**Background**

Regional fire and rescue services search hillsides and flood plains on foot. They want a tricopter camera drone that one person carries in a pack case, flies for a long search, and can also send out with a small rescue load. They buy by joint tender, 100 aircraft a year. The maker is a small prototype machine shop.

**Goals**

- Fly for 40 minutes with the camera, and weigh 1.3 kg ready to fly.
- Carry 0.95 kg of payload on shorter flights.
- Show a steady live picture, from straight down to 30 degrees above the horizon, and level while the aircraft banks 35 degrees.
- Unfold by hand, without tools, within two minutes. The battery must also change without tools.
- Let the pilot read its heading from the ground at dusk.

**Constraints**

- Folded, with propellers on, it must fit the services' case, 450 x 350 x 180 mm inside.
- It carries the action camera that the services own: 65 x 42 x 21 mm, 95 g, with a 1/4-20 tripod socket underneath and a micro-USB B port in its side.
- Their chargers serve 14.8 V packs of four lithium cells.
- It lands on flat, hard ground at up to 0.5 m/s, and the camera must not touch.
- It flies in dry weather only.
- The price aim is 3,000 euros an aircraft, without camera.
- Tooling made for this product may cost 10,000 euros in all, and two fitters do the assembly.

**Design reasoning**

**What 40 minutes and 0.95 kg ask of three rotors**

A 14.8 V, 6,700 mAh pack holds 99 Wh, of which I use 85%, so 40 minutes allows 126 W. Power in hover falls as the propeller grows. I take 305 mm propellers, because 254 mm ones would need 305/254 = 1.2 times the power. The rotors stand 253 mm from the centre and 438 mm apart, and their discs clear the body's round side wall by 14 mm in plan and lie above the nose.

My mass tally comes to about 1,490 g, not 1,300 g. With payload the craft then weighs 2.44 x 9.81 = 23.9 N. Three 900 rpm/V motors at 8.5 N each hold 25.5 N. For seconds each gives 13 N at 20 A, where 20 x 0.0106 = 0.21 N m. At 8.5 N the torque is about 0.14 N m, under the rated 0.16. The speed controllers limit the current to 20 A.

**Getting 550 mm of span into a 350 mm case**

Fixed front arms are about 550 mm across, so they must fold. A vertical hinge would swing them back level, but flight loads would not hold it against its stop, and its knuckles would split a 24 mm section.

I cut each arm on an upright seam at 30 degrees to its length and turn it half a turn about the seam's normal. It then lies upside down beside the boom, 132 mm from the middle. Folded width is 2 x (132 + 24) = 312 mm. Length is 407 mm, from the folded arm's inner corner to the tail motor, with the front blades turned along the boom and the tail blades across it. Height is 157 mm.

Thrust presses the open arm on its stop: 13 N x 87.5 mm = 1.14 N m, or 150 N on a hardened 2.5 mm pin at 7.6 mm radius. A sprung 5 mm bolt stops it from dropping, and a finger pusher in the trailing edge frees it. The hinge plates are milled from 6061 and anodised. The right side uses the left side's stub and hinge plates turned over, which saves set-ups.

**Yaw from a tilting tail**

Two rotors turn one way and one the other, which leaves about 0.08 N m in hover. The tail rotor cancels this by leaning: 0.08/0.253 = 0.32 N sideways out of 4.9 N, under 4 degrees. It tilts 35 degrees each way for control.

The servo's hardest work is gyroscopic. I estimate 0.16 N m when the craft pitches at 3 rad/s in hover, against 0.3 N m rated. Thrust bypasses the servo: a 4 mm stainless shaft runs in two ball bearings 12 mm apart. The rotor overhangs the rear one by 26.5 mm, so 13 N bends the shaft to 55 MPa.

**Legs that fold, under a camera 7 mm off the ground**

Rigid legs on an upturned arm would stand up to 226 mm, making the folded craft 219 mm high, over the case's 180. So the legs fold by 47 degrees.

Landing at 0.5 m/s brings 0.19 J, and the craft's weight adds 0.04 J as it sinks. With some 2.8 mm of give this peaks near 160 N, shared as 52 N on each front foot and 58 N on the tail foot. On a front leg 52 N x 82 mm is 4.3 N m. The over-centre spring holds only 0.55 N m, so a sprung button locks each leg. It bears (4.3 - 0.55)/0.0083 = 450 N. The legs are milled from 7075, with cheeks that run on as ribs.

Longer legs would give the camera more room, but load the locks more. The loaded craft needs them all the same, and without payload the 7 mm stays open until landings are tested.

**Hanging and steadying the camera**

Three hollow-shaft motors turn pan, roll and pitch, below four silicone dampers. The roll axis passes about 1 mm from the centre of mass of the 140 g that it carries, so imbalance takes 0.0014 N m of the motor's 0.03. The links are 3 mm sheet, bent once. The camera's cradle is 2 mm, to save ground clearance. Roll reaches 40 degrees each way, and the belly is flattened from 72.5 to 76 mm above ground so that the gimbal passes under it.

**The battery as the nose**

A hatch on top would put the pack where the flight controller and antennas need to be. Instead the battery slides in from the front and forms the nose. Two pinched latches hold it, with hooks undercut by 20 degrees so that a pull cannot cam them out.

A 1 mm aluminium plate under the battery carries tray and gimbal, and its wings spread the heat of the speed controllers. Dry-weather use allows open cooling: air enters round the pan motor and leaves beside the boom.

**Shells without moulds**

Carbon laminate would be lighter and stiffer. Hull, dome, stub, two arms and boom need six moulds. At an assumed 2,500 euros each that is 15,000, over the tooling budget before any hand labour. I print them in PA12 powder, 1.0 to 1.3 mm thick over most of their area, ribbed inside and painted. The cost is mass, and arms whose first bending modes I estimate at 45 to 100 Hz, while the rotors turn at about 75 Hz in hover.

Nylon creeps under screws, so the front motor seats and leg brackets clamp through aluminium sleeves. Lenses and antenna cover are resin prints. Flat plates are laser cut, and pins, bolts and buttons are turned. Motors, propellers, servo, speed controllers and radio are bought.

**Wires through moving joints**

Three phase wires and a lamp pair pass through each hollow fold pivot, in a sleeve of 5 mm bore that they fill by less than half. They twist as the arm turns. The tail's leads lie slack in the boom and swing in a curved, lined window. The camera's USB lead runs through the gimbal's hollow shafts to the radio. A 60 A fuse guards the pack, which I expect to give 48 A at most.

**Building and opening it**

The power board goes into the hull first. Stubs, hinges, arms, legs, boom and tilt unit follow, and lamps and servo are plugged in while the hull is open. Then come frame plate with pan motor, speed controllers, tray, flight board and dome. Gimbal links, camera, propellers and battery come last. Four screws open the dome, and two free each propeller.

**Check against the brief**

- Mass 1.3 kg: missed, about 1.49 kg.
- 40 minutes: missed. At about 170 W, 85% of 99 Wh lasts 30 minutes. The specification's 1,300 g and 0.66 h remain targets, but its 149 W would take all 99 Wh in that time, where 85% allows 126 W. Lighter shells alone won't give that: 1,300 g still takes about 170 x (1.3/1.49)^1.5 = 139 W, or 36 minutes. Would the services accept 1.49 kg and 30 minutes?
- Payload 0.95 kg: missed as it stands, for want of a fitting. Sustained lift has only 7% in hand, or 25.5/9.81 - 2.44 = 0.16 kg, and carrier and longer legs will take some of that, so it is to be tested. The gimbal fills the middle almost to the ground and the hull closes off the frame plate, so a carrier must hang from the belly screws, with the load balanced on both sides; its strength, room and mass have to be worked out.
- Case: met, 407 x 312 x 157 mm in 450 x 350 x 180 mm.
- Camera view: range met, 90 degrees down and 35 up. The nose begins about 42 degrees up, so with the camera raised a wide lens will show it at the top of the picture. Roll range met at 40 degrees, but the gimbal passes the belly by little more than 1 mm. The dampers' movement and the print's tolerance have to be worked out against that gap.
- Steady live picture: not shown. The arms' estimated modes span the rotors' 75 Hz, so before release they have to be worked out more closely, and the arms' walls or ribs changed until they keep clear of it. Then the picture is to be tested.
- Landing: missed with payload, otherwise to be tested. I expect the camera to sink 6 of its 7 mm, with the gimbal held level. With payload the craft's give grows from 2.8 to about 2.8 x (2.44/1.49)^0.5 = 3.6 mm, so the camera sinks about 6.8 mm, which leaves no safe gap. In a 10 cm drop it will touch. The legs must be longer; length and locks have to be worked out for the loaded craft.
- Camera interface: fit met. The 1/4-20 screw enters the 6 mm socket by 7.5 - 2 = 5.5 mm, and a slim micro-USB B plug fits the side port. Whether that port gives the radio live video has to be tried with the services' camera.
- Chargers: met in voltage and cell count. Through the two-pole plug alone a charger could not balance the cells, and only the protection board would keep one from being overcharged and catching fire. So a five-pole balance socket stands beside the plug at the rear of the pack, and reaches through a window in the tray. Charging is to be tested.
- Unfolding in two minutes: to be tested. No tools are needed, but the front legs must open before their arms.
- Battery change without tools: met, as both latches are pinched by hand.
- Heading at dusk: white front lamps and a red tail lamp, to be tested.
- Dry weather: met; motors and vents are unsealed.
- Tooling budget: not costed; nothing needs a mould, but any jigs have to be priced.
- Price: not costed. Printed shells, shared stubs and hinges, and bought drives serve it, but it needs a priced parts list and the assembly hours. Those hours must also show whether two fitters can build 100 a year.

**Open points**

The model that follows doesn't have these yet:
- Arms whose bending modes are shown to keep clear of the rotors' speed: they hold up every release.
- Longer legs and load carrier: they hold up the release for flights with payload.

design.py (build123d, millimetres) builds the pieces and their assembly, and ends with product, the parts list, where each made piece names the folder of its shop programs. Part 1 of 4:

FILE: design.py
"""The tail points along +x; the left arm lies on the -y side."""
import math
from functools import cache

from build123d import *


WALL = 1.3
BOND = 0.1  # glue line
GAP = 0.3  # between printed pieces
PRESS = 0.02  # a reamed hole under its pin
LEAD = 0.3  # lead-in chamfer
M2_CLEAR, M25_CLEAR, M3_CLEAR = 2.4, 2.9, 3.4
PILOT, RESIN_PILOT = 1.8, 1.9  # for 2.2 mm thread-forming screws

# Rotors
ROTOR_R = 253
LEFT_ANGLE, RIGHT_ANGLE = 240, 120
MOTOR_Z, MOTOR_D, MOTOR_H, MOTOR_BASE, MOTOR_SHAFT = 114, 42, 21.5, 3.5, 4
SHAFT_RELIEF = 8  # under the motor's shaft and circlip
MOTOR_HOLES = [(span / 2 * math.cos(math.radians(a)), span / 2 * math.sin(math.radians(a))) for span, a in ((16, 45), (19, 135), (16, 225), (19, 315))]  # 16 x 19 motor pattern
PROP_D, PROP_HUB_D, PROP_HUB_H, PROP_SCREWS = 305, 21, 4.5, 12
PROP_ANGLES = (146, 34, 88)  # left, right, tail
# radius, chord, thickness, pitch angle, rise
BLADE = [(8, 16, 3.6, 0, 0), (20, 21, 3, 10, 0.6), (32, 27, 2.6, 16, 0.8), (44, 28, 2.3, 17, 0.7), (56, 26, 2.1, 16, 0.7), (68, 23.5, 1.9, 15, 0.8), (80, 21.5, 1.8, 14, 1), (92, 19.5, 1.6, 13, 1.2), (104, 17.5, 1.5, 12, 1.4), (116, 16, 1.4, 11, 1.6), (128, 14.5, 1.3, 11, 1.7), (140, 13, 1.2, 10, 1.8)]
WINGLET = [BLADE[-1], (143.5, 12.5, 1.2, 9, 1.9), (147, 11.5, 1.3, 8, 2.3), (150, 9.5, 1.5, 6, 3.3), (PROP_D / 2, 6, 1.5, 4, 5)]
CLAMP_D, CLAMP_T = 18, 2

# Body
BODY_R, BELLY_Z, CHINE_Z, RIM_Z = 86.5, 72.5, 97.5, 132.5
BELLY_R = (BODY_R ** 2 + (CHINE_Z - BELLY_Z) ** 2) / (2 * (CHINE_Z - BELLY_Z))
BELLY_FLAT_Z, BELLY_BLEND = 76, 100  # the belly flattens toward the pan motor, where the rolled camera passes
NOSE = [(83, 133), (90.5, 128), (96.5, 120.5), (100.5, 112.5), (96.5, 106.5), (88.5, 100.5), (79, 94)]  # radius, height
NOSE_ARC = 114
DOME_R, DOME_ARC, DOME_SKIN = 84.8, 138, 1.05
DOME = [(-88, 131), (-75, 139), (-60, 146.5), (-40, 155), (-20, 160.3), (0, 162), (20, 160), (40, 153.5), (60, 142), (75, 129.5), (88, 116)]  # x, crown
SPINE = [(-88, 25.5, 128), (-79, 25.5, 136), (-70, 25.3, 143), (-57, 25, 151.5), (-40, 24.6, 158.7), (-20, 24.2, 163), (0, 24, 164), (20, 23.7, 163.7), (35, 23.5, 163.3)]  # x, half width, top
COVER_X, COVER_W, COVER_Z, COVER_TOP = (35, 82), 46, 133, 163
ROOT = [(76, -38, 31, -15.5, 18.5), (87, -30, 27, -14, 17)]  # fairing: along the arm, leading edge, trailing edge, low, high
ROOT_END, ROOT_SLANT = 95, 11
SOCKET_U, KEEL_X = 66, (50, 90)
RING_R, RING_Z, RIB_T = 43, 83.5, 1.6  # the ribs in the belly
TOP_SCOOP, LOW_SCOOP = (-135, 59, 0.5), (-106, 30, 0.75)  # centre, radius at the latch, flare
BELLY_SCREWS = [(x, y) for x in (-44, 44) for y in (-45, 45)]
BELLY_DIMPLE = (11, 2.6)  # across, deep
BELLY_SEAT, BELLY_POST = 89, 9
VENTS, VENT, VENT_Z = (17, 23, 29), (16, 2.5), 114  # on each side of the boom, by their bearing
DOME_SCREWS = [(-60, -52, 130.5), (-60, 52, 130.5), (58, -55, 124), (58, 55, 124)]  # with the height of the post
COVER_SCREWS = [(76, -17), (76, 17)]
PEDESTAL_X, PEDESTAL_L, PEDESTAL_W, PEDESTAL_Z = 59, 28, 26, 153
ANTENNA, ANTENNA_X, ANTENNA_Z = (18, 6, 0.6), 63, 149.5

# Inner frame
FRAME_Z, FRAME_T, FRAME_L, FRAME_W = 98.5, 1, 2 * BELLY_SCREWS[-1][0] + BELLY_POST, 81
FRAME_WINDOWS = ((-60, -29, 60), (-24, 21, 46), (26, 60, 60))  # from x, to x, width
FRAME_TOP = FRAME_Z + FRAME_T
TRAY_X, TRAY_W, TRAY_TOP, RAIL_X, RAIL_H, EAR_H = (-66, 52), 80.6, 132.7, -58, 1.6, 7
POWER_X, POWER_L, POWER_W, POWER_Z = 42.5, 40, 60, 91.5
POWER_HOLES = [(x, y) for x in (-16.5, 16.5) for y in (-26.5, 26.5)]
POWER_PADS = {"battery": ((15, -11), (15, -18.5)), "left": ((2.5, -26.5), (9, -26.5)), "right": ((2.5, 26.5), (9, 26.5)), "tail": ((16.5, 2.5), (16.5, -3.5))}  # plus, minus
POWER_PLUGS = {"flight": (13.8, 20.3), "tail": (15.8, 11.2), "gimbal": (-16.8, 0), "left": (-8.5, -26.8), "right": (-8.5, 26.8)}
FLIGHT_PLUGS = {"power": (18.8, 5.8), "positioning": (18.8, -5.8), "radio": (-18.8, 0), "left": (-5.5, -18.8), "tail": (5.5, -18.8), "right": (-5.5, 18.8), "ranger": (5.5, 18.8)}
FLIGHT_X, FLIGHT_L, FLIGHT_PITCH, FLIGHT_POST = 0, 44, 30.5, 3.5
SPACER_L, GROMMET_LIP = 4, 1.2
FLIGHT_Z = TRAY_TOP + FLIGHT_POST + GROMMET_LIP
BOARD_T, SMALL_BOARD_T = 1.6, 1
ESC, ESC_AT = (36, 17, 6), ((4, -50.5), (4, 50.5), (12, -69))  # left, right, tail
ESC_SOCKETS = (-3, 0, 3)  # for the bullet plugs of the three phases
RADIO, RADIO_X = (20, 36, 4), -44
RANGER, RANGER_R, RANGER_ANGLE, RANGER_Z = (12, 14, 5), 73, 34, 95  # it looks down outside the 58 that the gimbal sweeps

# Battery
BAY_W, BAY_Z = 80, (96.5, 132.1)
CASE_X, CASE_W, CASE_Z, CASE_WALL = (-69, TRAY_X[1] - WALL), 77.4, (FRAME_TOP + RAIL_H, 131), 0.8  # the cells have room to swell by 8 %
CASE_LEAD, RAMP_Y = 2, 33  # the chamfer on its end, and the ramps that lead it in
CELLS, FUSE = (112, 74, 26), (3.9, 9.4, 8.4)
CELLS_REAR = CASE_X[1] - CASE_WALL - 4.5  # fuse and leads lie behind the cells
CASE_RIBS = (-27, -22, -17, 12, 30)
BATTERY_STROKE = 130
LATCH_W, LATCH_END, LATCH_PLAY, LATCH_PRESSED = 24, -69.8, 0.3, 6  # pressed: degrees
LATCH_ROOTS = ((-92.3, 125, 1), (-92.5, 104.5, -1))  # x, z, and the way that the hook points
LATCH_GRIP, LATCH_PADS = -81.6, (0, 2)  # the ribbed pads: where, and how high on the top and the low latch
CATCH_X, HOOK_X, HOOK_H, LATCH_T = -73.1, -72.7, 1.7, 1.7
UNDERCUT = math.tan(math.radians(20))  # of hook and catch, so that a pull cannot cam the latch out
LIGHT_Z, LIGHT_PITCH, LIGHT, BAR_Z, BAR = 121, 7.2, (5.2, 3.6), 111, (25, 3.6)
BAR_FRAME_Z, BAR_FRAME, BAR_FRAME_DEPTH = 112, (27.5, 7), 0.5  # the status bar is the key that wakes the gauge, and lies in a recess
BAR_SEAT, BAR_PLAY, SWITCH, SWITCH_TRAVEL = -95, 0.25, (4.2, 3.2, 2.5), 0.3
BAR_GAP = 0.2  # between the key's stem and the switch, so that the key at rest never presses it
BAR_TRAVEL = BAR_GAP + SWITCH_TRAVEL
GAUGE_X, GAUGE_Z, GAUGE, GAUGE_HOLES, GAUGE_LEADS = -85.5, 114.5, (44, 21), 36, ((2, -7.5), (-2, -7.5))
PLUG_Y, PLUG_Z, PLUG = -22, 115, (16, 8)
BALANCE_AT, BALANCE, BALANCE_PITCH = (26.3, 117), (5.8, 14.8), 2.5  # the balance socket: its middle, its width and height, and its contacts

# Arms, in their own frame: x outward, y toward the tail, z = 0 on the middle
ARM_Z, ARM_W, ARM_H, ARM_TAPER, ARM_CORNER, ARM_END = 113, 48, 24, 8, 3, 286
SEAM_U, SEAM_ANGLE, PIVOT_S = 137, 30, 13
FLANGE_T, PLATE_T, PLATE_FLOOR, BAND = 2, 5, 0.8, 0.4
STUB_SCREW, ARM_SCREW = (-19.5, -10), (-2.5, 12)  # along the seam, off the seam
LUG, LUG_SEAT = (5, 11), 7  # width, height; where the screw heads bear
PIVOT_D, PIVOT_THREAD, PIVOT_PITCH, PIVOT_HEX, PIVOT_HEAD = 10, 9, 0.75, 6, (18, 1.3)  # the head is as wide as the spring washer
PIVOT_BOSS, KEY_HOLE = (12, 10.5), 7.5  # across and long; where a key reaches the pivot
STUB_BAND, STUB_EDGE = (2.5, 16), 3.2  # the thick wall behind the stub plate, and where it ends; the wall of the trailing edge
STUB_RING = (2.2, 7)  # the thick wall at the stub's inner end, which keeps it from flattening in its socket, and its length
FLANGE_POCKETS = ((-33, 20, 11), (33, 14, 13))  # middle, length and width
ARM_BAND = (2.4, (-8, 27), 15)  # the thick wall behind the arm plate: along the seam, and where it ends
BUSH_D, BUSH_L, BUSH_FLANGE, BUSH_SEAT = 11, 4.4, (15, 0.5), (16.5, 4.3)  # the seat: across, and off the seam
SHIM, WASHER, WASHER_H = (10, 16, 0.3), (10.5, 18, 0.8, 2), 1.6  # DIN 988; DIN 137 A, with its free height; its fitted height
STOP_R, STOP_PIN, STOP_GROOVE, STOP_DEPTH = 7.6, 2.5, 2.7, 2.6
# A sprung bolt in the stub plate locks each open arm, and a pusher in the arm's trailing edge frees it
LOCK_S, LOCK_D, LOCK_DEPTH, LOCK_BOSS, DIMPLE_D = 2, 5, 9.5, 7, 4.5
LOCK_BITE, LOCK_SOCKET, LOCK_TRAVEL = 2.4, 2.9, 2.8
PUSHER_ROD, PUSHER_COLLAR, PUSHER_HEAD, PUSHER_TIP = 3, (5.8, 1), 4, 29.7
PUSHER_SEAT = ARM_SCREW[1] + LUG[0] / 2 + LOCK_TRAVEL + PUSHER_COLLAR[1]  # pressed, the collar lands on the lug
DISH_R, DISH_DEPTH = 8, 2
LOCK_SPRING, LOCK_SPRING_L, LOCK_SPRING_BORE = (3, 0.4, 12, 14.3), 11, 3.2  # across, wire, active coils, free length; 3.5 N as fitted, in the legs' locks too
SEAT_T, SEAT_H, SEAT_D, SEAT_POST, SEAT_SPAN = 2.5, 9, 26, 7, 35
SEAT_SLEEVE = (3.2, SEAT_POST, MOTOR_Z - SEAT_H - ARM_Z + ARM_H / 2)  # takes the screw's clamp through the nylon
WELL_D, WELL_L = MOTOR_D + 1.2, MOTOR_D + 2.8  # longer along the arm, the way that a landing tips the motor
POD = [(ARM_END, -24.3, 24.3, -12.3, 12.3, 8), (296, -23, 23.5, -11.3, 10.8, 7), (304, -18, 20, -8.5, 8, 5), (309, -11.5, 17, -4.5, 5.6, 3), (311.5, -6, 15, 0, 3.8, 1)]  # along the arm, leading edge, trailing edge, low, high, taper
POD_ROOM = [(290, -22.4, 22.5, -10.5, 10.3, 8), (297, -20.8, 21.6, -9.5, 8.9, 7), (303, -17, 18.8, -7.3, 6.8, 5), (307, -12.5, 16.4, -4.4, 5, 3)]
LENS_U, VISOR_Z, VISOR_SLOPE = 295, 4.6, 10
POD_SPIGOT, POD_SCREW, LAMP_U = 9, (281.5, -12), POD_ROOM[0][0]
LAMP, LAMP_LEAD = (16, 10), 5.5

# Tail
BOOM_Z, BOOM_END, BAND_L = 105.5, 223.5, 4
BOOM_WALL = 1
BOOM_LOW = BOOM_Z - ARM_W / 2
TILT_Z, HOUSING_X, BEARING_D, BEARING_W, SHAFT_D = 103, 213.5, 9, 4, 4
HOUSING_FACE = BOOM_END + BAND_L
CRADLE_X, CRADLE_W, CRADLE_HUB, CRADLE_LOW = (229.3, 268), 19, (12.7, 8), 94
TILT_STOP_R, TILT_STOP, TILT_GROOVE, TILT_GROOVE_DEPTH, TILT_PIN_D = 7.2, 38, 2.6, 2.5, 2
TONGUE_FOOT, TONGUE_Z, LEG_THREAD = 6.4, (85, 88, 120, 124.3), 9.5  # the housing's tongues in the boom; the depth of its hole for the leg's screw
HOUSING_POCKET = (90.3, 12, 11.5)  # its middle, width and height
COUPLING_X, COUPLING_D, CROSS_PINS, CROSS_PIN_D = (204.5, 212.3), 9, (210, 238.5), 1.5
SPLINE_D, SPLINE_ROOT, SPLINE_TEETH, SPLINE_L, SOCKET_L = 4.9, 4.4, 25, 2.4, 3  # the 25-tooth micro servo spline
SERVO, SERVO_OFFSET, SERVO_HOLES, STANDOFF_L = (28, 12, 23), 5.5, 28, 15
TILT_RANGE, WIRE_R, WIRE_WINDOW, LINER_T = 35, 13, 6, 0.25  # the leads swing with the motor, in a curved and lined window
LEAD_CLAMP, LEAD_CLAMP_AT, LEAD_CLAMP_WALL = (6, 3.2, 4), (233, CRADLE_HUB[1] / 2, 106), 0.6  # takes the bending off the tail lamp's solder joints
TAIL_POD = [(228.3, 81.8), (237, 81.8), (248, 83), (260, 88.5), (269, 100), (272, 113.7)]
TAIL_LENS_X, TAIL_LENS_Z, TAIL_POD_SCREW = 239, 98, 233.5
REST_X, REST = 106, (30, 10, 4)

# Legs, in their own frame: x outward, the pivot at the origin
FRONT_LEG_U, TAIL_LEG_X, LEG_DROP = 269.5, 216, 8
LEG_SLOPE, LEG_FOLD, LEG_W, LEG_T, LEG_BACK, FOOT_R, FOOT_TOE = 45, 47, 16, 1.2, 13.5, 20, 1.5
LEG_RIB, FOOT_T = (5, 3), 2  # the cheeks run on down the blade as ribs, so high at each end; the foot, at its toe
CHEEK_X, CHEEK_T, LEG_SLOT = (-10.6, 41), 1.5, (27, 5, 2.6)
BRACKET_X, BRACKET_T, EAR_W, BRACKET_SCREWS = (-40, 11.5), 2.5, 12.8, (-34, 1)
LEG_PIN_D, STRUT_PIN_D = 3, 2
STRUT_TOP, STRUT_FOOT = (-9.4, -3.4), (-15.6, -25.5)
STRUT_T, STRUT_SHOULDER, STRUT_STEM = 2, 3.2, 4.8
STRUT_L = math.dist(STRUT_TOP, STRUT_FOOT)
SPRING_D, SPRING_WIRE, SPRING_COILS, SPRING_FREE = 8, 1.3, 8, 24.5
SPRING_L = STRUT_L - STRUT_SHOULDER - STRUT_PIN_D / 2
# A sprung button locks each leg, open and folded, through the cheek on its rear or right side
BUTTON_AT, BUTTON_SIDES, BUTTON_RELEASE, BUTTON_TRAVEL = (7.2, -4.2), (1, -1, 1), 1.9, 4  # the whole travel lets the leg be put on
BUTTON_BORE, BUTTON_HOLE, BUTTON_SLOT = (5, 12), 4, 2.2  # in the bracket, across and deep; in the cheek
BUTTON_STEM, BUTTON_PLAY = (2, 2.4), 0.04  # across, and proud of the cheek
CHEEK_Y = LEG_W / 2 - CHEEK_T
BUTTON_ROOM = BUTTON_BORE[1] + CHEEK_Y - EAR_W / 2  # from the cheek to the floor of the bore

# Gimbal
GIMBAL_Z, GIMBAL_PLATE_T, DAMPER_HOLE, DAMPER_LIP, DAMPER_STROKE = 86, 1.5, 6, 1.3, 1
DAMPERS = [(x, y) for x in (-16, 16) for y in (-31, 31)]
DRIVE_D, DRIVE_L, DRIVE_BASE, DRIVE_BORE, DRIVE_PCD = 24, 18, 5, 5, 14
LINK_W, LINK_T, CRANK_L = 12, 3, 33
SHELF_W, SHELF_T, TRIPOD_HOLE, TRIPOD_HEAD = 14, 2, 6.6, 9.2  # the camera stiffens its cradle, which is thin to clear the ground
PAN_Z = GIMBAL_Z - DRIVE_L
AXIS_Z, PITCH_X, ROLL_X, PITCH_Y = 31, -9, 43, 37
ROLL_Y = -7.5  # the roll axis passes about 1 from the centre of mass of what it carries
CAP_D, SHORT_CAP, LONG_CAP = 22, 6, 9
CAMERA, CAMERA_Y, CAMERA_PITCH, LENS_AT, TRIPOD_Y = (21, 65, 42), -18, 10, (-35.5, 5), -30
CONTROL, CONTROL_X = (22, 30, 4), -25
SENSOR, SENSOR_Z = (12, 8, 1.6), -14.5  # on the cradle, beside the camera
USB_Z, USB_SHELL, USB_PLUG = 15, (6.9, 1.85, 5.5), (10, 4.5, 5)  # micro-USB B, above the pitch motor

LOW = (Align.CENTER, Align.CENTER, Align.MIN)
HIGH = (Align.CENTER, Align.CENTER, Align.MAX)
SEAM = Plane((SEAM_U, 0, 0), x_dir=(math.cos(math.radians(SEAM_ANGLE)), -math.sin(math.radians(SEAM_ANGLE)), 0), z_dir=(math.sin(math.radians(SEAM_ANGLE)), math.cos(math.radians(SEAM_ANGLE)), 0))
LEFT = Rot(0, 0, LEFT_ANGLE) * Pos(0, 0, ARM_Z)
RIGHT = Rot(0, 0, RIGHT_ANGLE) * Pos(0, 0, ARM_Z)
SIDES = (LEFT, RIGHT * Rot(180, 0, 0))  # the right side takes the left side's stub and hinge, turned over
BOOM = Pos(0, 0, BOOM_Z) * Rot(-90, 0, 0)
DIAGONAL = Rot(45, 0, 0)  # hull and dome stand corner to corner in the build chamber


# ---------------------------------------------------------------- shared shapes

def polar(r, degrees):
    return r * math.cos(math.radians(degrees)), r * math.sin(math.radians(degrees))


def block(x, y, z):
    """A box between two values of x, of y and of z."""
    return Solid.make_box(x[1] - x[0], y[1] - y[0], z[1] - z[0], Plane((x[0], y[0], z[0])))


def across(width):
    return -width / 2, width / 2


def rod(at, way, d, length):
    return Solid.make_cylinder(d / 2, length, Plane(at, z_dir=way))


def lead_in(at, way, d):
    """The chamfer at the mouth of a bore."""
    return Solid.make_cone(d / 2 + LEAD, d / 2 - LEAD, 2 * LEAD, Plane(at, z_dir=way))


def ball(at, r):
    return Solid.make_sphere(r, Plane(at))


def turned(points):
    """A solid about z from (radius, z) points."""
    with BuildPart() as part:
        with BuildSketch(Plane.XZ):
            Polygon(*points, align=None)
        revolve(axis=Axis.Z)
    return part.part


def teardrop(lead, trail, low, high, taper=ARM_TAPER, corner=ARM_CORNER):
    """The section of an arm: round in front, its flanks closing toward a blunt trailing edge."""
    r, middle = (high - low) / 2, (high + low) / 2
    rise, run = polar(r, taper)
    start = lead + r + run
    tail = rise - (trail - start) * math.tan(math.radians(taper))
    with BuildSketch() as section:
        with BuildLine():
            FilletPolyline((start, middle + rise), (trail, middle + tail), (trail, middle - tail), (start, middle - rise), radius=min(corner, 0.7 * tail))
            ThreePointArc((start, middle - rise), (lead, middle), (start, middle + rise))
        make_face()
    return section.sketch.face()


def flank(y):
    """Half the arm's thickness, so far behind its middle."""
    return ARM_H / 2 / math.cos(math.radians(ARM_TAPER)) - (y + (ARM_W - ARM_H) / 2) * math.tan(math.radians(ARM_TAPER))


def arm_section(grow=0):
    return teardrop(-ARM_W / 2 - grow, ARM_W / 2 + grow, -ARM_H / 2 - grow, ARM_H / 2 + grow, corner=max(ARM_CORNER + grow, 1))


def bar(start, end, grow=0):
    """The arm's section, grown all round, from start to end along x."""
    return Solid.extrude(Plane.YZ.offset(start) * arm_section(grow), (end - start, 0, 0))


def lofted(rows):
    return Solid.make_loft([(Plane.YZ.offset(u) * teardrop(*row)).outer_wire() for u, *row in rows])


def mirrored(piece):
    with BuildPart() as part:
        add(mirror(piece, Plane.XZ, mode=Mode.PRIVATE))
    return part.part


def stood_diagonally(piece):
    with BuildPart() as part:
        add(piece.solid().transform_shape(Matrix(DIAGONAL.wrapped.Transformation())))
    return part.part


# ---------------------------------------------------------------- body

@cache
def drum(inset=0):
    """Belly and side wall."""
    r, floor = BODY_R - inset, BELLY_FLAT_Z + inset
    chine = BELLY_Z + BELLY_R - math.sqrt((BELLY_R - inset) ** 2 - r ** 2)
    flat = math.sqrt((BELLY_R - inset) ** 2 - (BELLY_Z + BELLY_R - floor) ** 2)
    with BuildPart() as part:
        with BuildSketch(Plane.XZ) as profile:
            with BuildLine():
                RadiusArc((flat, floor), (r, chine), inset - BELLY_R)
                Polyline((r, chine), (r, RIM_Z + inset), (0, RIM_Z + inset), (0, floor), (flat, floor))
            make_face()
            fillet(profile.vertices().sort_by_distance((flat, floor, 0))[0], BELLY_BLEND - inset)
            fillet(profile.vertices().group_by(Axis.X)[-1].sort_by(Axis.Y)[0], 3 - inset)
        revolve(axis=Axis.Z)
    return part.part


@cache
def bulge(inset=0, arc=NOSE_ARC):
    """The nose, swept round the front of the drum."""
    skin = Edge.make_spline([Vector(r, z) for r, z in NOSE])
    points = [skin @ t + (skin % t).cross(Vector(0, 0, 1)) * inset for t in (k / 16 for k in range(17))] if inset else NOSE
    with BuildPart() as part:
        with BuildSketch(Plane.XZ.rotated((0, 0, 180 - arc / 2))):
            with BuildLine():
                curve = Spline(*points)
                Polyline(curve @ 1, (60, (curve @ 1).Y), (60, (curve @ 0).Y), curve @ 0)
            make_face()
        revolve(axis=Axis.Z, revolution_arc=arc)
        split(bisect_by=Plane.XY.offset(RIM_Z - 0.4 - inset), keep=Keep.BOTTOM)
    return part.part


def root_fairing():
    skin = WALL + BOND
    stretch = 1 / math.cos(math.radians(ROOT_SLANT))
    end = Pos(ROOT_END, 0, 0) * Rot(0, 0, ROOT_SLANT) * (Plane.YZ * teardrop((-ARM_W / 2 - skin) * stretch, (ARM_W / 2 + skin) * stretch, -ARM_H / 2 - skin, ARM_H / 2 + skin, 7, 4))
    return Solid.make_loft([*((Plane.YZ.offset(u) * teardrop(*row, 4, 5)).outer_wire() for u, *row in ROOT), end.outer_wire()])


def scoop(sizes, z, way, grow=0):
    """A finger scoop that flares away from its latch, upward or downward."""
    x, r, flare = sizes
    return Solid.make_cone(r + grow, r + grow + 16 * flare, 16, Plane((x, 0, z), z_dir=(0, 0, way)))


def catch(z, way):
    """The ledge behind a scoop that the battery's latch hooks on."""
    return block((CATCH_X - 2.8, CATCH_X), across(LATCH_W - 4), sorted((z, z + HOOK_H * way)))


def prism(points, width):
    """Points of x and z, drawn out to both sides."""
    with BuildPart() as part:
        with BuildSketch(Plane.XZ):
            Polygon(*points, align=None)
        extrude(amount=width / 2, both=True)
    return part.part


def hook_room(z, way):
    return prism([(CATCH_X, z - way), (CATCH_X, z), (CATCH_X - HOOK_H * UNDERCUT, z + HOOK_H * way), (LATCH_END, z + HOOK_H * way), (LATCH_END, z - way)], LATCH_W - 4)


def dimple(x, y, grow=0):
    """The flared mouth of a screw's hole in the belly, square to the skin."""
    (wide, deep), out = BELLY_DIMPLE, Vector(x, y, -math.sqrt(BELLY_R ** 2 - x ** 2 - y ** 2)).normalized()
    floor = Vector(0, 0, BELLY_Z + BELLY_R) + out * (BELLY_R - deep - grow)
    return Solid.make_cone(wide / 2 - deep + grow / 2, wide / 2 + 1.5 * grow + 1, deep + grow + 1, Plane(floor, z_dir=out))


@cache
def make_hull():
    with BuildPart() as hull:
        add(drum())
        add(bulge())
        fairing = LEFT * root_fairing()
        add([fairing, fairing.mirror(Plane.XZ)])
        add(BOOM * bar(*KEEL_X, WALL + BOND))
        add(drum(WALL), mode=Mode.SUBTRACT)
        add(bulge(WALL, 104) - [side * bar(SOCKET_U, 110, 2 * WALL) for side in SIDES], mode=Mode.SUBTRACT)
        add([place * bar(SOCKET_U, 87, WALL) for place in (*SIDES, BOOM)])
        add([scoop(LOW_SCOOP, BAY_Z[0] + 1, -1, 0.9) & drum(WALL / 2), catch(BAY_Z[0], -1)])
        # A shelf and two cheeks stiffen the battery's mouth
        add((turned([(77, BAY_Z[0] - 2), (BODY_R, BAY_Z[0] - 2), (BODY_R, BAY_Z[0]), (77, BAY_Z[0])]) & block((-BODY_R, -10), across(2 * BODY_R), (90, 100))) & drum(WALL / 2))
        for y in across(BAY_W + GAP + 2):
            add(block((-95, TRAY_X[0] - 2), (y - 1, y + 1), (BAY_Z[0] - 2, BAY_Z[1] - 2)) & (drum(WALL / 2) + bulge(WALL / 2, 82)))
        # Ribs lead the arms' moments from the sockets into a ring on the belly
        webs = turned([(RING_R, BELLY_Z), (BODY_R, BELLY_Z), (BODY_R, FRAME_Z - GAP), (60, FRAME_Z - GAP), (RING_R, RING_Z)])
        ribs = [turned([(RING_R, BELLY_Z), (RING_R + RIB_T, BELLY_Z), (RING_R + RIB_T, RING_Z), (RING_R, RING_Z)])]
        for side, way in ((LEFT, 1), (RIGHT, -1)):
            for v in (-15 * way, 16 * way):
                ribs += [side * block((SOCKET_U, 87), (v - RIB_T / 2, v + RIB_T / 2), (-ARM_Z, 0)), (side * block((30, 87), (v - RIB_T / 2, v + RIB_T / 2), (-ARM_Z, 0))) & webs]
        ribs += [block((RING_R - 0.5, SOCKET_U + 6), (y - RIB_T / 2, y + RIB_T / 2), (BELLY_Z, POWER_Z - 1.5)) for y in across(17.5)]
        add([rib & drum(WALL / 2) for rib in ribs])
        # Posts for frame plate, power board and ranger, and stops that catch the gimbal's dampers in a landing
        posts = [rod((x, y, BELLY_Z), (0, 0, 1), BELLY_POST, FRAME_Z - BELLY_Z) for x, y in BELLY_SCREWS]
        posts += [rod((x, y, BELLY_Z), (0, 0, 1), DAMPER_HOLE, GIMBAL_Z - DAMPER_LIP - DAMPER_STROKE - BELLY_Z) for x, y in DAMPERS]
        posts += [rod((POWER_X + x, y, BELLY_Z), (0, 0, 1), 5.6, POWER_Z - BELLY_Z) for x, y in POWER_HOLES]
        posts += [rod((*polar(RANGER_R, RANGER_ANGLE), BELLY_Z), (0, 0, 1), 11, RANGER_Z - BELLY_Z)]
        add([post & drum(WALL / 2) for post in posts])
        add([dimple(x, y, WALL) & drum(WALL / 4) for x, y in BELLY_SCREWS])
        # The bosses for the dome's screws run out into the skin
        for x, y, z in DOME_SCREWS:
            with BuildSketch(Plane.XY.offset(z)):
                SlotCenterPoint((x * 1.1, y * 1.1), (x, y), 6)
            add(extrude(amount=-4.6, mode=Mode.PRIVATE) & (drum(WALL / 2) + bulge(WALL / 2, 104)))
        # Arm sockets, battery mouth and finger scoop
        add([place * bar(SOCKET_U, 110, BOND) for place in (*SIDES, BOOM)], mode=Mode.SUBTRACT)
        add(block((-110, -65), across(BAY_W + GAP), (BAY_Z[0], 140)), mode=Mode.SUBTRACT)
        add([scoop(LOW_SCOOP, BAY_Z[0] + 1, -1, -0.75), hook_room(BAY_Z[0], -1)], mode=Mode.SUBTRACT)
        # Two ramps lead the battery from the sill up to the tray's rails
        foot, top = CASE_X[0] + GAP, RAIL_X - GAP
        ramp = prism([(foot - 2, BELLY_Z), (foot - 2, BAY_Z[0]), (foot, BAY_Z[0]), (top - 1, CASE_Z[0]), (top, CASE_Z[0]), (top, BELLY_Z)], 2)
        add([(Pos(0, y, 0) * ramp) & drum(WALL / 2) for y in across(2 * RAMP_Y)])
        # Cooling air comes in round the pan motor, passes the frame plate and leaves beside the boom
        for angle in (side * bearing for bearing in VENTS for side in (-1, 1)):
            with BuildSketch(Plane((*polar(BODY_R - 3, angle), VENT_Z), x_dir=(0, 0, 1), z_dir=(*polar(1, angle), 0))):
                SlotOverall(*VENT)
            extrude(amount=4, mode=Mode.SUBTRACT)
        for x, y in BELLY_SCREWS:
            add([dimple(x, y), rod((x, y, BELLY_Z), (0, 0, 1), 6, BELLY_SEAT - BELLY_Z), rod((x, y, BELLY_Z), (0, 0, 1), M25_CLEAR, 40)], mode=Mode.SUBTRACT)
        add([rod((x, y, z), (0, 0, -1), 3, 5) for x, y, z in DOME_SCREWS], mode=Mode.SUBTRACT)
        add([rod((POWER_X + x, y, POWER_Z), (0, 0, -1), 3, 4) for x, y in POWER_HOLES], mode=Mode.SUBTRACT)
        add(rod((*polar(RANGER_R, RANGER_ANGLE), BELLY_Z), (0, 0, 1), 7, RANGER_Z - BELLY_Z), mode=Mode.SUBTRACT)
        # Collar round the pan motor
        add(rod((0, 0, 60), (0, 0, 1), 34, 18), mode=Mode.SUBTRACT)
        add(Pos(0, 0, BELLY_FLAT_Z) * turned([(16, -4.5), (17.5, -4.5), (19, -2.5), (19, WALL), (16, WALL)]))
    return stood_diagonally(hull.part)


@cache
def crown(drop=0):
    """All that lies under the dome's surface."""
    half = DOME_R + 4
    sag = DOME_ARC - math.sqrt(DOME_ARC ** 2 - half ** 2)
    with BuildPart() as part:
        for x, z in DOME:
            with BuildSketch(Plane.YZ.offset(x)):
                with BuildLine():
                    ThreePointArc((-half, z - drop - sag), (0, z - drop), (half, z - drop - sag))
                    Polyline((half, z - drop - sag), (half, 70 - drop), (-half, 70 - drop), (-half, z - drop - sag))
                make_face()
        loft()
    return part.part


def spine(inset=0):
    with BuildPart() as part:
        for x, half, top in SPINE:
            with BuildSketch(Plane.YZ.offset(min(x, SPINE[-1][0] - inset))):
                with Locations((0, top - inset * 1.1)):
                    RectangleRounded(2 * (half - inset), 40, 2.5 - inset, align=(Align.CENTER, Align.MAX))
        loft()
    return part.part


def cover_plan(inset=0):
    with BuildSketch() as plan:
        with Locations((COVER_X[0] + GAP + inset, 0)):
            Rectangle(COVER_X[1] - COVER_X[0] - 2 * inset, COVER_W - 2 * inset, align=(Align.MIN, Align.CENTER))
        fillet(plan.vertices().group_by(Axis.X)[-1], 5 - inset)
    return plan.sketch.face()


@cache
def make_dome():
    with BuildPart() as room:
        add([crown(DOME_SKIN), spine(WALL)])
        extrude(Plane.XY.offset(COVER_Z - WALL) * cover_plan(WALL), amount=-40)
        add(block((PEDESTAL_X - PEDESTAL_L / 2 + WALL, PEDESTAL_X + PEDESTAL_L / 2 - WALL), across(PEDESTAL_W - 2 * WALL), (120, PEDESTAL_Z - WALL)))
        add(scoop(TOP_SCOOP, BAY_Z[1] - 2, 1, 0.5), mode=Mode.SUBTRACT)
    with BuildPart() as dome:
        add([crown(), spine()])
        extrude(Plane.XY.offset(COVER_Z) * cover_plan(), amount=-30)
        add(block((PEDESTAL_X - PEDESTAL_L / 2, PEDESTAL_X + PEDESTAL_L / 2), across(PEDESTAL_W), (121, PEDESTAL_Z)))
        add(room.part, mode=Mode.SUBTRACT)
        add([rod((x, y, z), (0, 0, 1), 6.6, 12) & crown(DOME_SKIN / 2) for x, y, z in DOME_SCREWS])
        add(catch(BAY_Z[1], 1))
        add(rod((0, 0, 100), (0, 0, 1), 2 * DOME_R, 80), mode=Mode.INTERSECT)
        add([scoop(TOP_SCOOP, BAY_Z[1] - 1, 1, -0.5), hook_room(BAY_Z[1], 1)], mode=Mode.SUBTRACT)
        add(block((-95, -55), across(BAY_W + 2), (90, BAY_Z[1])), mode=Mode.SUBTRACT)
        add(block((SOCKET_U - 4, 95), across(ARM_H + 4), (90, COVER_Z - WALL - 0.05)), mode=Mode.SUBTRACT)
        for x, y, z in DOME_SCREWS:
            add([rod((x, y, z + 1.5), (0, 0, 1), 4.4, 12), rod((x, y, z - 1), (0, 0, 1), M2_CLEAR, 4)], mode=Mode.SUBTRACT)
        # Screw holes, cable holes and cooling slots
        add([rod((x, y, COVER_Z - 4), (0, 0, 1), M2_CLEAR, 6) for x, y in COVER_SCREWS], mode=Mode.SUBTRACT)
        add([rod((PEDESTAL_X, 0, 145), (0, 0, 1), 5, 10), rod((ANTENNA_X, -15, ANTENNA_Z), (0, 1, 0), 3, 30)], mode=Mode.SUBTRACT)
        for angle in (-32, -26, 26, 32):
            with BuildSketch(Plane.XY.offset(105)):
                SlotCenterPoint(polar(78, angle), polar(80.5, angle), 3)
            extrude(amount=30, mode=Mode.SUBTRACT)
    return stood_diagonally(dome.part)


def make_antenna_cover():
    with BuildPart() as cover:
        extrude(Plane.XY.offset(COVER_Z) * cover_plan(), amount=COVER_TOP - COVER_Z)
        fillet([e for e in cover.edges().group_by(Axis.Z)[-1] if e.center().X > COVER_X[0] + 1], 2.5)
        with BuildPart(mode=Mode.SUBTRACT) as hollow:
            extrude(Plane.XY.offset(COVER_Z) * cover_plan(0.9), amount=COVER_TOP - COVER_Z - 1)
            fillet([e for e in hollow.edges().group_by(Axis.Z)[-1] if e.center().X > COVER_X[0] + 2], 1.5)
        for x, y in COVER_SCREWS:
            add(block((x - 2.7, x + 5.5), (y - 2.7, y + 2.7), (COVER_Z, COVER_Z + 7)))
            add(rod((x, y, COVER_Z), (0, 0, 1), RESIN_PILOT, 6), mode=Mode.SUBTRACT)
        add(crown(-GAP), mode=Mode.SUBTRACT)
    return cover.part


def make_frame_plate():
    """It carries gimbal and battery, and its wings spread the heat of the speed controllers."""
    with BuildPart() as frame:
        with BuildSketch() as outline:
            Rectangle(FRAME_L, FRAME_W)
            for x, y in ESC_AT:
                with Locations((x, y / 2)):
                    Rectangle(ESC[0] - 4, abs(y) + ESC[1] - 2)
            fillet(outline.vertices().filter_by(lambda v: abs(v.X) < FRAME_L / 2), 2)
            for x, y in BELLY_SCREWS:
                SlotCenterPoint((x, y * 0.9), (x, y), BELLY_POST)
            for front, rear, width in FRAME_WINDOWS:
                with Locations(((front + rear) / 2, 0)):
                    RectangleRounded(rear - front, width, 5, mode=Mode.SUBTRACT)
            with Locations(*DAMPERS):
                Circle(DAMPER_HOLE / 2, mode=Mode.SUBTRACT)
            with Locations(*BELLY_SCREWS):
                Circle(M25_CLEAR / 2, mode=Mode.SUBTRACT)
        extrude(amount=FRAME_T)
    return frame.part


def flight_holes():
    return [(FLIGHT_X + x, y) for x in across(FLIGHT_PITCH) for y in across(FLIGHT_PITCH)]


def make_battery_tray():
    inner = TRAY_W - 2 * WALL
    with BuildPart() as tray:
        add(block(TRAY_X, across(TRAY_W), (FRAME_TOP, TRAY_TOP)))
        add(block((TRAY_X[0], TRAY_X[1] - WALL), across(inner), (FRAME_TOP + RAIL_H, TRAY_TOP - WALL)), mode=Mode.SUBTRACT)
        add(block((TRAY_X[0], TRAY_X[1] - WALL), across(inner - 6), (FRAME_TOP, FRAME_TOP + RAIL_H)), mode=Mode.SUBTRACT)
        add(block((TRAY_X[0], RAIL_X), across(inner), (FRAME_TOP, FRAME_TOP + RAIL_H)), mode=Mode.SUBTRACT)  # the rails begin behind the hull's ramps
        chamfer(tray.edges().filter_by(Axis.Z).group_by(Axis.X)[0].filter_by(lambda e: abs(abs(e.center().Y) - inner / 2) < 0.01), 0.5)
        with BuildSketch(Plane.XZ):
            with Locations((-7, 117.5)), GridLocations(28, 0, 4, 1):
                RectangleRounded(23, 20, 4)
        extrude(amount=TRAY_W, both=True, mode=Mode.SUBTRACT)
        with BuildSketch(Plane.XY.offset(TRAY_TOP)):
            with Locations((-7, 0)), GridLocations(28, 57, 4, 2):
                RectangleRounded(23, 17, 4)
            with Locations((FLIGHT_X, 0), (35, 0)):
                RectangleRounded(22, 32, 4)
        extrude(amount=-WALL, mode=Mode.SUBTRACT)
        with BuildSketch(Plane.YZ.offset(TRAY_X[1])):
            with Locations((13, 117)):
                RectangleRounded(40, 18, 4)
        extrude(amount=-WALL, mode=Mode.SUBTRACT)
        add(block((TRAY_X[1], TRAY_X[1] + 6), (PLUG_Y - PLUG[0] / 2 - 1.5, PLUG_Y + PLUG[0] / 2 + 1.5), (PLUG_Z - PLUG[1] / 2 - 1.5, PLUG_Z + PLUG[1] / 2 + 1.5)))
        add(plug_room((48, 60), BOND), mode=Mode.SUBTRACT)
        for x, y in BELLY_SCREWS:
            add(rod((x, y, FRAME_TOP), (0, 0, 1), 7.4, EAR_H))
            add(block((x - 3, x + 3), sorted((y, math.copysign(inner / 2 + 0.5, y))), (FRAME_TOP, FRAME_TOP + EAR_H)))
            add(rod((x, y, FRAME_TOP), (0, 0, 1), 3.5, EAR_H), mode=Mode.SUBTRACT)
        for x, y in flight_holes():
            add(rod((x, y, TRAY_TOP), (0, 0, 1), 6, FLIGHT_POST))
            add(rod((x, y, TRAY_TOP - WALL), (0, 0, 1), 3, FLIGHT_POST + WALL), mode=Mode.SUBTRACT)
    return tray.part


# ---------------------------------------------------------------- battery

def plug_room(x, grow=0):
    return block(x, (PLUG_Y - PLUG[0] / 2 - grow, PLUG_Y + PLUG[0] / 2 + grow), (PLUG_Z - PLUG[1] / 2 - grow, PLUG_Z + PLUG[1] / 2 + grow))


def balance_room(x, grow=0):
    (y, z), (wide, high) = BALANCE_AT, BALANCE
    return block(x, (y - wide / 2 - grow, y + wide / 2 + grow), (z - high / 2 - grow, z + high / 2 + grow))


def balance_zs():
    return [BALANCE_AT[1] + (k - 2) * BALANCE_PITCH for k in range(5)]


def light_ys():
    return [(k - 1.5) * LIGHT_PITCH for k in range(4)]


def window(y, z, size, grow=0):
    """A prism through the nose, for one of its lights."""
    return block((-105, GAUGE_X - 3.5), (y - size[0] / 2 - grow, y + size[0] / 2 + grow), (z - size[1] / 2 - grow, z + size[1] / 2 + grow))


@cache
def make_battery_nose():
    low, high = BAY_Z[0] + LATCH_PLAY, BAY_Z[1] - LATCH_PLAY
    with BuildPart() as nose:
        add(bulge() & block((-110, CASE_X[0]), across(BAY_W - GAP), (low, high)))
        add(bulge(WALL, 82) & block((-110, -62), across(CASE_W - GAP), (low + WALL, high - WALL - 0.1)), mode=Mode.SUBTRACT)
        add((bulge(WALL / 2, 82) - bulge(LATCH_T, 82)) & block((-110, LATCH_GRIP), across(LATCH_W), (low + WALL / 2, high - WALL / 2)))
        for y in across(GAUGE_HOLES):
            add(rod((GAUGE_X, y, GAUGE_Z), (-1, 0, 0), 5, 20) & bulge(WALL / 2, 82))
            add(rod((GAUGE_X, y, GAUGE_Z), (-1, 0, 0), PILOT, 7), mode=Mode.SUBTRACT)
        add(window(0, BAR_Z, BAR, BAR_PLAY + 1) & block((-110, BAR_SEAT), across(BAY_W), BAY_Z) & bulge(WALL / 2, 82))  # guides the key
        add([window(y, LIGHT_Z, LIGHT, BOND) for y in light_ys()] + [window(0, BAR_Z, BAR, BAR_PLAY), window(0, BAR_FRAME_Z, BAR_FRAME) - bulge(BAR_FRAME_DEPTH, 82)], mode=Mode.SUBTRACT)
        # Two latches, pinched together to release the battery
        for (_, root, way), z, pad in zip(LATCH_ROOTS, (high, low), LATCH_PADS):
            span = sorted((root, z + way))
            add([block((-105, -60), (y - 0.4, y + 0.4), span) for y in across(LATCH_W + 0.8)] + [block((LATCH_END, -60), across(LATCH_W), span)], mode=Mode.SUBTRACT)
            with BuildSketch(Plane.XZ):
                Polygon((HOOK_X, z - way * 0.5), (HOOK_X, z), (HOOK_X - HOOK_H * UNDERCUT, z + way * HOOK_H), (HOOK_X + 0.4, z + way * HOOK_H), (LATCH_END, z), (LATCH_END, z - way * 0.5), align=None)
                with Locations((LATCH_GRIP, z + way * (pad - 1.2) / 2)):
                    Rectangle(5.7, pad + 1.2)
                with Locations((LATCH_GRIP, z + way * pad)), GridLocations(1.6, 0, 4, 1):
                    Rectangle(0.9, 1)
            extrude(amount=LATCH_W / 2 - 3, both=True)
    return nose.part


def case_room(x, inset=0):
    """The inside of the battery's case."""
    wall = CASE_WALL + inset
    return block(x, across(CASE_W - 2 * wall - 0.2), (CASE_Z[0] + wall, CASE_Z[1] - wall))


CAP_X = CASE_X[1] - CASE_LEAD - CASE_WALL  # where the case ends and its cap begins


def make_battery_case():
    with BuildPart() as case:
        add(block((CASE_X[0], CAP_X), across(CASE_W), CASE_Z))
        add(case_room(CASE_X), mode=Mode.SUBTRACT)
        for y in across(CASE_W - GAP - 2 * BOND - WALL):  # tongues, bonded into the nose
            add(block((CASE_X[0] - 4, CASE_X[0] + 6), (y - WALL / 2, y + WALL / 2), (CASE_Z[0] + 3, CASE_Z[1] - 3)))
    return case.part


def make_battery_cap():
    """Plug, fuse, balance socket and cells are wired to it on the bench, and go into the case with it."""
    with BuildPart() as end:
        add(block((CAP_X, CASE_X[1]), across(CASE_W), CASE_Z))
        chamfer(end.faces().sort_by(Axis.X)[-1].edges(), CASE_LEAD)
        add(case_room((CELLS_REAR, CAP_X), BOND))
        with BuildPart(mode=Mode.SUBTRACT) as hollow:
            add(case_room((CELLS_REAR, CASE_X[1] - CASE_WALL), BOND + CASE_WALL))
            chamfer(hollow.faces().sort_by(Axis.X)[-1].edges(), CASE_WALL)
        # Ribs from floor and roof hold the plug, and keep the cells off the fuse and its leads
        depth, jaw = (CELLS_REAR, CASE_X[1] - 0.5), PLUG[1] / 2 - 1.5 + BOND
        for z, wall, way in ((PLUG_Z - jaw, CASE_Z[0] + 1.6, -1), (PLUG_Z + jaw, CASE_Z[1] - 1.6, 1)):
            add(block(depth, (PLUG_Y - 6, PLUG_Y + 6), sorted((z, z + 2 * way))))
            add([block(depth, (y - 0.5, y + 0.5), sorted((z + way, wall))) for y in CASE_RIBS])
        add(balance_room((CAP_X, CASE_X[1] - 0.5), 1))  # a collar for the balance socket
        add([plug_room((45, 55), -1.4), balance_room((45, 55), BOND)], mode=Mode.SUBTRACT)
    return end.part


def make_charge_lights():
    with BuildPart() as guide:
        add([window(y, LIGHT_Z, LIGHT) & bulge() for y in light_ys()])
        add(block((GAUGE_X - 4.7, GAUGE_X - 3.5), across(4 * LIGHT_PITCH), (LIGHT_Z - 2.5, LIGHT_Z + 2.5)))
    return guide.part


def make_status_bar():
    """Its flange lies behind the nose, and the switch pushes it back."""
    with BuildPart() as key:
        add(window(0, BAR_Z, BAR) & bulge())
        add(block((BAR_SEAT, BAR_SEAT + 1), across(BAR[0] + 2), (BAR_Z - BAR[1] / 2 - 1, BAR_Z + BAR[1] / 2 + 1)))
        add(block((BAR_SEAT, GAUGE_X - SWITCH[2] - BAR_GAP), across(SWITCH[0]), (BAR_Z - BAR[1] / 2, BAR_Z + BAR[1] / 2)))
    return key.part


# ---------------------------------------------------------------- folding arms

def screw_spot(spot):
    """Where a hinge screw stands on the arm."""
    return SEAM.from_local_coords((spot[0], 0, spot[1]))


def screw_seats(spot, mode):
    """Bosses inside a tube for the screws of a hinge plate, or their sunk holes."""
    x, y, _ = screw_spot(spot)
    for way in (-1, 1):
        if mode == Mode.ADD:
            yield rod((x, y, way * (LUG[1] / 2 + BOND)), (0, 0, way), 7, ARM_H) & bar(SOCKET_U, ARM_END, -WALL / 2)
        else:
            yield rod((x, y, way * LUG_SEAT), (0, 0, way), 4.4, ARM_H)
            yield rod((x, y, 0), (0, 0, way), M2_CLEAR, ARM_H)


def make_stub():
    with BuildPart() as stub:
        add(bar(SOCKET_U, 190))
        chamfer(stub.faces().sort_by(Axis.X)[0].edges(), LEAD)
        add([bar(SOCKET_U, 190, -WALL) & block((SOCKET_U, 190), (-ARM_W, 12), across(ARM_H)), bar(SOCKET_U, 190, -STUB_EDGE)], mode=Mode.SUBTRACT)  # thicker along the trailing edge
        add((bar(SOCKET_U + 22, 190, -WALL / 2) - bar(SOCKET_U, 190, -STUB_BAND[0])) & (SEAM * block((-70, 70), (-20, 20), (-STUB_BAND[1], -PLATE_T - BOND))))
        add(bar(SOCKET_U, SOCKET_U + STUB_RING[1], -WALL / 2) - bar(SOCKET_U, 190, -STUB_RING[0]))
        split(bisect_by=SEAM.offset(-FLANGE_T), keep=Keep.BOTTOM)
        for mode in (Mode.ADD, Mode.SUBTRACT):
            add(list(screw_seats(STUB_SCREW, mode)), mode=mode)
    return stub.part


def well(z, grow=0):
    """The room for a front motor, from z upward."""
    with BuildPart() as part:
        with BuildSketch(Plane.XY.offset(z)):
            with Locations((ROTOR_R, 0)):
                SlotOverall(WELL_L + 2 * grow, WELL_D + 2 * grow)
        extrude(amount=ARM_H)
    return part.part

@cache
def make_left_arm():
    with BuildPart() as arm:
        add(bar(90, ARM_END))
        extrude(Pos(FRONT_LEG_U, 0, -ARM_H / 2) * bracket_plan(), amount=4, dir=(0, 0, 1))  # levels the flank for the leg
        add(bar(90, ARM_END, -WALL), mode=Mode.SUBTRACT)
        add(well(4, WALL) & bar(200, ARM_END, -WALL / 2))
        # The motor's seat stands on two sleeves, in bosses that a thick floor and cross ribs tie to the walls
        posts, seat = [FRONT_LEG_U + x for x in BRACKET_SCREWS], SEAT_SLEEVE[2] - ARM_H / 2 - GAP
        add([rod((u, 0, -ARM_H / 2 + 1), (0, 0, 1), SEAT_POST + 3.4, seat + ARM_H / 2 - 1) for u in posts])
        add([block((u - 2, u + 2), across(ARM_W), (-ARM_H, seat)) & bar(200, ARM_END, -WALL / 2) for u in posts])
        add((bar(posts[0] - 7, posts[1], -WALL / 2) - bar(200, ARM_END, -WALL - 0.9)) & block((200, ARM_END), (-19, 16), (-ARM_H, 0)))
        add([rod((u, 0, 0), (0, 0, -1), SEAT_POST + 2 * BOND, ARM_H) for u in posts], mode=Mode.SUBTRACT)
        # A thick band behind the hinge, hollowed for the pivot's head
        add((bar(90, 200, -WALL / 2) - bar(90, 200, -ARM_BAND[0])) & (SEAM * block(ARM_BAND[1], (-20, 20), (PLATE_T + BOND, ARM_BAND[2]))))
        add(rod(screw_spot((PIVOT_S, PLATE_T)), SEAM.z_dir, PIVOT_HEAD[0] + 2 * GAP, PIVOT_SHANK + PIVOT_HEAD[1] + GAP - PLATE_T), mode=Mode.SUBTRACT)
        # The guide of the lock's pusher, and a dish for the finger
        guide = screw_spot((LOCK_S, PUSHER_SEAT))
        dish = (guide + SEAM.z_dir * (ARM_W / 2 - guide.Y) / SEAM.z_dir.Y) + (0, DISH_R - DISH_DEPTH, 0)
        add([solid & bar(90, 200, -WALL / 2) for solid in (rod(guide, SEAM.z_dir, PUSHER_HEAD + 2.6, 15), ball(dish, DISH_R + WALL))])
        add([rod(guide, SEAM.z_dir, PUSHER_HEAD + 2 * GAP, 15), ball(dish, DISH_R)], mode=Mode.SUBTRACT)
        split(bisect_by=SEAM.offset(FLANGE_T), keep=Keep.TOP)
        add(well(0), mode=Mode.SUBTRACT)
        for mode in (Mode.ADD, Mode.SUBTRACT):
            add(list(screw_seats(ARM_SCREW, mode)), mode=mode)
        add([rod((*POD_SCREW, 0), (0, 0, -1), M2_CLEAR, ARM_H), rod(screw_spot((PIVOT_S, 25)), SEAM.z_dir, KEY_HOLE, 20)], mode=Mode.SUBTRACT)
    return arm.part


def make_right_arm():
    return mirrored(make_left_arm())


def hinge_rim(way):
    """The arm's section, as the slanted seam cuts it."""
    slant = math.radians(SEAM_ANGLE)
    middle, half = way * FLANGE_T / 2 / math.tan(slant), ARM_H / 2 + BAND
    reach, nose, tail = (ARM_W / 2 + BAND) / math.sin(slant) + 1, half / math.sin(slant), flank(ARM_W / 2) + BAND
    with BuildSketch() as rim:
        with BuildLine():
            FilletPolyline((middle + reach - nose, half), (middle - reach, tail), (middle - reach, -tail), (middle + reach - nose, -half), radius=4)
            EllipticalCenterArc((middle + reach - nose, 0), nose, half, start_angle=-90, arc_size=180)
        make_face()
    return rim.sketch.face()


def spigot_half(way, s):
    """Half the height that a spigot may have, so far along the seam."""
    return flank(screw_spot((s, max(way * FLANGE_T, way * PLATE_T))).Y) - WALL - BOND


def hinge_plate(way, spigot, pocket, screw):
    """What both plates share. The seam is z = 0, and the plate lies on the side of way."""
    with BuildPart() as plate:
        extrude(hinge_rim(way), amount=FLANGE_T, dir=(0, 0, way))
        with BuildSketch() as plug:
            Polygon(*((s, side * spigot_half(way, s)) for s, side in zip((*spigot, *spigot[::-1]), (-1, -1, 1, 1))), align=None)
            fillet(plug.vertices().group_by(Axis.X)[-1], 9)
        extrude(amount=PLATE_T, dir=(0, 0, way))
        with BuildSketch():
            with Locations((screw[0], 0)):
                Rectangle(*LUG)
        extrude(amount=abs(screw[1]) + LUG[0] / 2, dir=(0, 0, way))
        with BuildSketch(Plane.XY.offset(way * PLATE_FLOOR)):
            with Locations((sum(pocket) / 2, 0)):
                RectangleRounded(pocket[1] - pocket[0], 2 * spigot_half(way, pocket[0]) - 2.4, 3)
            for middle, length, width in FLANGE_POCKETS:
                with Locations((middle + way * FLANGE_T, 0)):
                    RectangleRounded(length, width, 3)
        extrude(amount=PLATE_T, dir=(0, 0, way), mode=Mode.SUBTRACT)
        with Locations(Plane.XZ), Locations(screw):
            Cylinder(2 / 2, ARM_H, mode=Mode.SUBTRACT)  # M2
    return plate.part


def make_stub_plate():
    with BuildPart() as plate:
        add(hinge_plate(-1, (STUB_SCREW[0] - LUG[0] / 2, PIVOT_S + 10.5), (-16, -2.5), STUB_SCREW))
        with BuildSketch():
            lean = 90 + math.degrees(math.asin((PIVOT_BOSS[0] - LOCK_BOSS) / 2 / (PIVOT_S - LOCK_S)))
            ends = ((PIVOT_S, PIVOT_BOSS[0] / 2), (LOCK_S, LOCK_BOSS / 2))
            a, b, c, d = (Vector(s, 0) + polar(r, side * lean) for side in (1, -1) for s, r in ends[::side])
            with BuildLine():
                Line(a, b)
                ThreePointArc(b, (LOCK_S - LOCK_BOSS / 2, 0), c)
                Line(c, d)
                ThreePointArc(d, (PIVOT_S + PIVOT_BOSS[0] / 2, 0), a)
            make_face()
        extrude(amount=PIVOT_BOSS[1], dir=(0, 0, -1))
        with Locations((PIVOT_S, 0)):
            Hole(PIVOT_THREAD / 2)  # M9 x 0.75
        add(rod((LOCK_S, 0, 0), (0, 0, -1), LOCK_D, LOCK_DEPTH), mode=Mode.SUBTRACT)
        with Locations(*((PIVOT_S, y) for y in across(2 * STOP_R))):  # one for the left arm, one for the right
            Hole((STOP_PIN - PRESS) / 2)
    return plate.part


def stop_groove():
    """Half a turn for the stop pin, which bears on its ends."""
    short = math.degrees((STOP_GROOVE - STOP_PIN) / 2 / STOP_R)
    with BuildSketch() as groove:
        SlotArc(Edge.make_circle(STOP_R, Plane((PIVOT_S, 0, 0)), short - 90, 90 - short), STOP_GROOVE)
    return groove.sketch.face()


def make_arm_plate():
    """It slides on the stub plate, on a film of grease."""
    with BuildPart() as plate:
        add(hinge_plate(1, (-16, PIVOT_S + 13), (-14.7, -5.7), ARM_SCREW))
        seat = (PIVOT_S, 0, BUSH_SEAT[1])
        add([rod(seat, (0, 0, -1), BUSH_D, PLATE_T), rod(seat, (0, 0, 1), BUSH_SEAT[0], PLATE_T), lead_in(seat, (0, 0, -1), BUSH_D)], mode=Mode.SUBTRACT)
        extrude(stop_groove(), amount=STOP_DEPTH, dir=(0, 0, 1), mode=Mode.SUBTRACT)
        add([rod((LOCK_S, 0, 0), (0, 0, 1), LOCK_D, LOCK_SOCKET), rod((LOCK_S, 0, 0), (0, 0, 1), PUSHER_ROD + 0.1, PLATE_T)], mode=Mode.SUBTRACT)
        with Locations((2 * PIVOT_S - LOCK_S, 0)):  # the bolt clicks in when the arm is folded
            Cone(DIMPLE_D / 2, 0, DIMPLE_D / 2, align=LOW, mode=Mode.SUBTRACT)
    return plate.part


BOLT_D, BOLT_NOSE, BOLT_END = LOCK_D - 0.06, 0.5, LOCK_TRAVEL - LOCK_DEPTH
BOLT_HOLLOW, TAIL_TAPER = LOCK_SPRING_L - LOCK_TRAVEL, (0.15, 0.6)  # the taper clears what the reamer leaves at the floor of a bore


def hollow_end(d, end, depth):
    """The rear of a bolt or button, which houses its spring: points from the axis outward."""
    bore = LOCK_SPRING_BORE / 2
    return [(0, end + depth), (bore, end + depth), (bore, end), (d / 2 - TAIL_TAPER[0], end), (d / 2, end + TAIL_TAPER[1])]


def make_lock_bolt():
    with BuildPart() as bolt:
        add(turned([*hollow_end(BOLT_D, BOLT_END, BOLT_HOLLOW), (BOLT_D / 2, LOCK_BITE - BOLT_NOSE), (BOLT_D / 2 - BOLT_NOSE, LOCK_BITE), (0, LOCK_BITE)]))
    return bolt.part


def make_lock_pusher():
    r, collar, head, step = PUSHER_ROD / 2, PUSHER_COLLAR[0] / 2, PUSHER_HEAD / 2, PUSHER_SEAT - PUSHER_COLLAR[1]
    with BuildPart() as pusher:
        add(turned([(0, LOCK_BITE), (r - BOLT_NOSE, LOCK_BITE), (r, LOCK_BITE + BOLT_NOSE), (r, step), (collar, step), (collar, PUSHER_SEAT), (head, PUSHER_SEAT), (head, PUSHER_TIP - BOLT_NOSE), (head - BOLT_NOSE, PUSHER_TIP), (0, PUSHER_TIP)]))
    return pusher.part


def make_lock_spring():
    with BuildPart() as spring:
        Cylinder(LOCK_SPRING[0] / 2, LOCK_SPRING_L, align=LOW)
        Hole(LOCK_SPRING[0] / 2 - LOCK_SPRING[1])
    return spring.part


PIVOT_SHANK = BUSH_SEAT[1] + BUSH_FLANGE[1] + SHIM[2] + WASHER_H
PIVOT_SEAT, PIVOT_RELIEF = PIVOT_D - 0.04, (8, 1.3)


def make_fold_pivot():  # a hollow shoulder screw that carries the wires
    r, head, top, thread = PIVOT_SEAT / 2, PIVOT_HEAD[0] / 2, -PIVOT_SHANK - PIVOT_HEAD[1], PIVOT_THREAD / 2
    with BuildPart() as pivot:
        add(turned([(0, top), (head - LEAD, top), (head, top + LEAD), (head, -PIVOT_SHANK), (r, -PIVOT_SHANK), (r, -0.2), (r - 0.2, 0), (PIVOT_RELIEF[0] / 2, 0), (PIVOT_RELIEF[0] / 2, PIVOT_RELIEF[1]), (thread, PIVOT_RELIEF[1]), (thread, PIVOT_BOSS[1] - 0.5), (thread - 0.5, PIVOT_BOSS[1]), (0, PIVOT_BOSS[1])]))
        with BuildSketch():
            RegularPolygon(PIVOT_HEX / 2, 6, major_radius=False)
        extrude(amount=20, both=True, mode=Mode.SUBTRACT)
    return pivot.part


def make_motor_seat():
    with BuildPart() as seat:
        with BuildSketch() as plan:
            Circle(SEAT_D / 2)
            SlotCenterToCenter(SEAT_SPAN, SEAT_POST)
            fillet(plan.vertices().filter_by(lambda v: abs(math.hypot(v.X, v.Y) - SEAT_D / 2) < 0.01), 3.5)
        extrude(amount=-SEAT_T)
        with Locations(*((x, 0) for x in across(SEAT_SPAN))):
            Cylinder(SEAT_POST / 2, SEAT_H, align=HIGH)
            Hole(3 / 2)  # M3
        Hole(SHAFT_RELIEF / 2)
        with Locations(*MOTOR_HOLES):
            Hole(M3_CLEAR / 2)
    return seat.part


def lens_room(grow=0):
    with BuildPart() as room:
        with BuildSketch(Plane.XZ):
            Polygon((LENS_U - grow, -20), (LENS_U - grow, VISOR_Z + grow), (LENS_U + 20, VISOR_Z + grow - 20 * math.tan(math.radians(VISOR_SLOPE))), (LENS_U + 20, -20), align=None)
        extrude(amount=30, both=True)
    return room.part


@cache
def make_left_pod():
    with BuildPart() as pod:
        add(lofted(POD))
        add(lens_room(BOND), mode=Mode.SUBTRACT)
        add(bar(ARM_END - POD_SPIGOT, ARM_END, -WALL - BOND))
        chamfer(pod.faces().sort_by(Axis.X)[0].edges(), LEAD)
        add(bar(ARM_END - POD_SPIGOT, LAMP_U - WALL, -2 * WALL + 0.2), mode=Mode.SUBTRACT)
        add(lofted(POD_ROOM), mode=Mode.SUBTRACT)
        add(rod((*POD_SCREW, -ARM_H / 2 + 2), (0, 0, 1), 5, 5.5))
        add(rod((*POD_SCREW, -ARM_H / 2), (0, 0, 1), PILOT, 8), mode=Mode.SUBTRACT)
        add([rod((ARM_END, y, -1), (1, 0, 0), 6, 6) for y in across(2 * LAMP_LEAD)], mode=Mode.SUBTRACT)  # for the lamp's lead
    return pod.part


def make_right_pod():
    return mirrored(make_left_pod())


@cache
def make_left_lens():
    with BuildPart() as lens:
        add(lofted(POD) & lens_room())
        add(lofted(POD_ROOM), mode=Mode.SUBTRACT)
    return lens.part


def make_right_lens():
    return mirrored(make_left_lens())
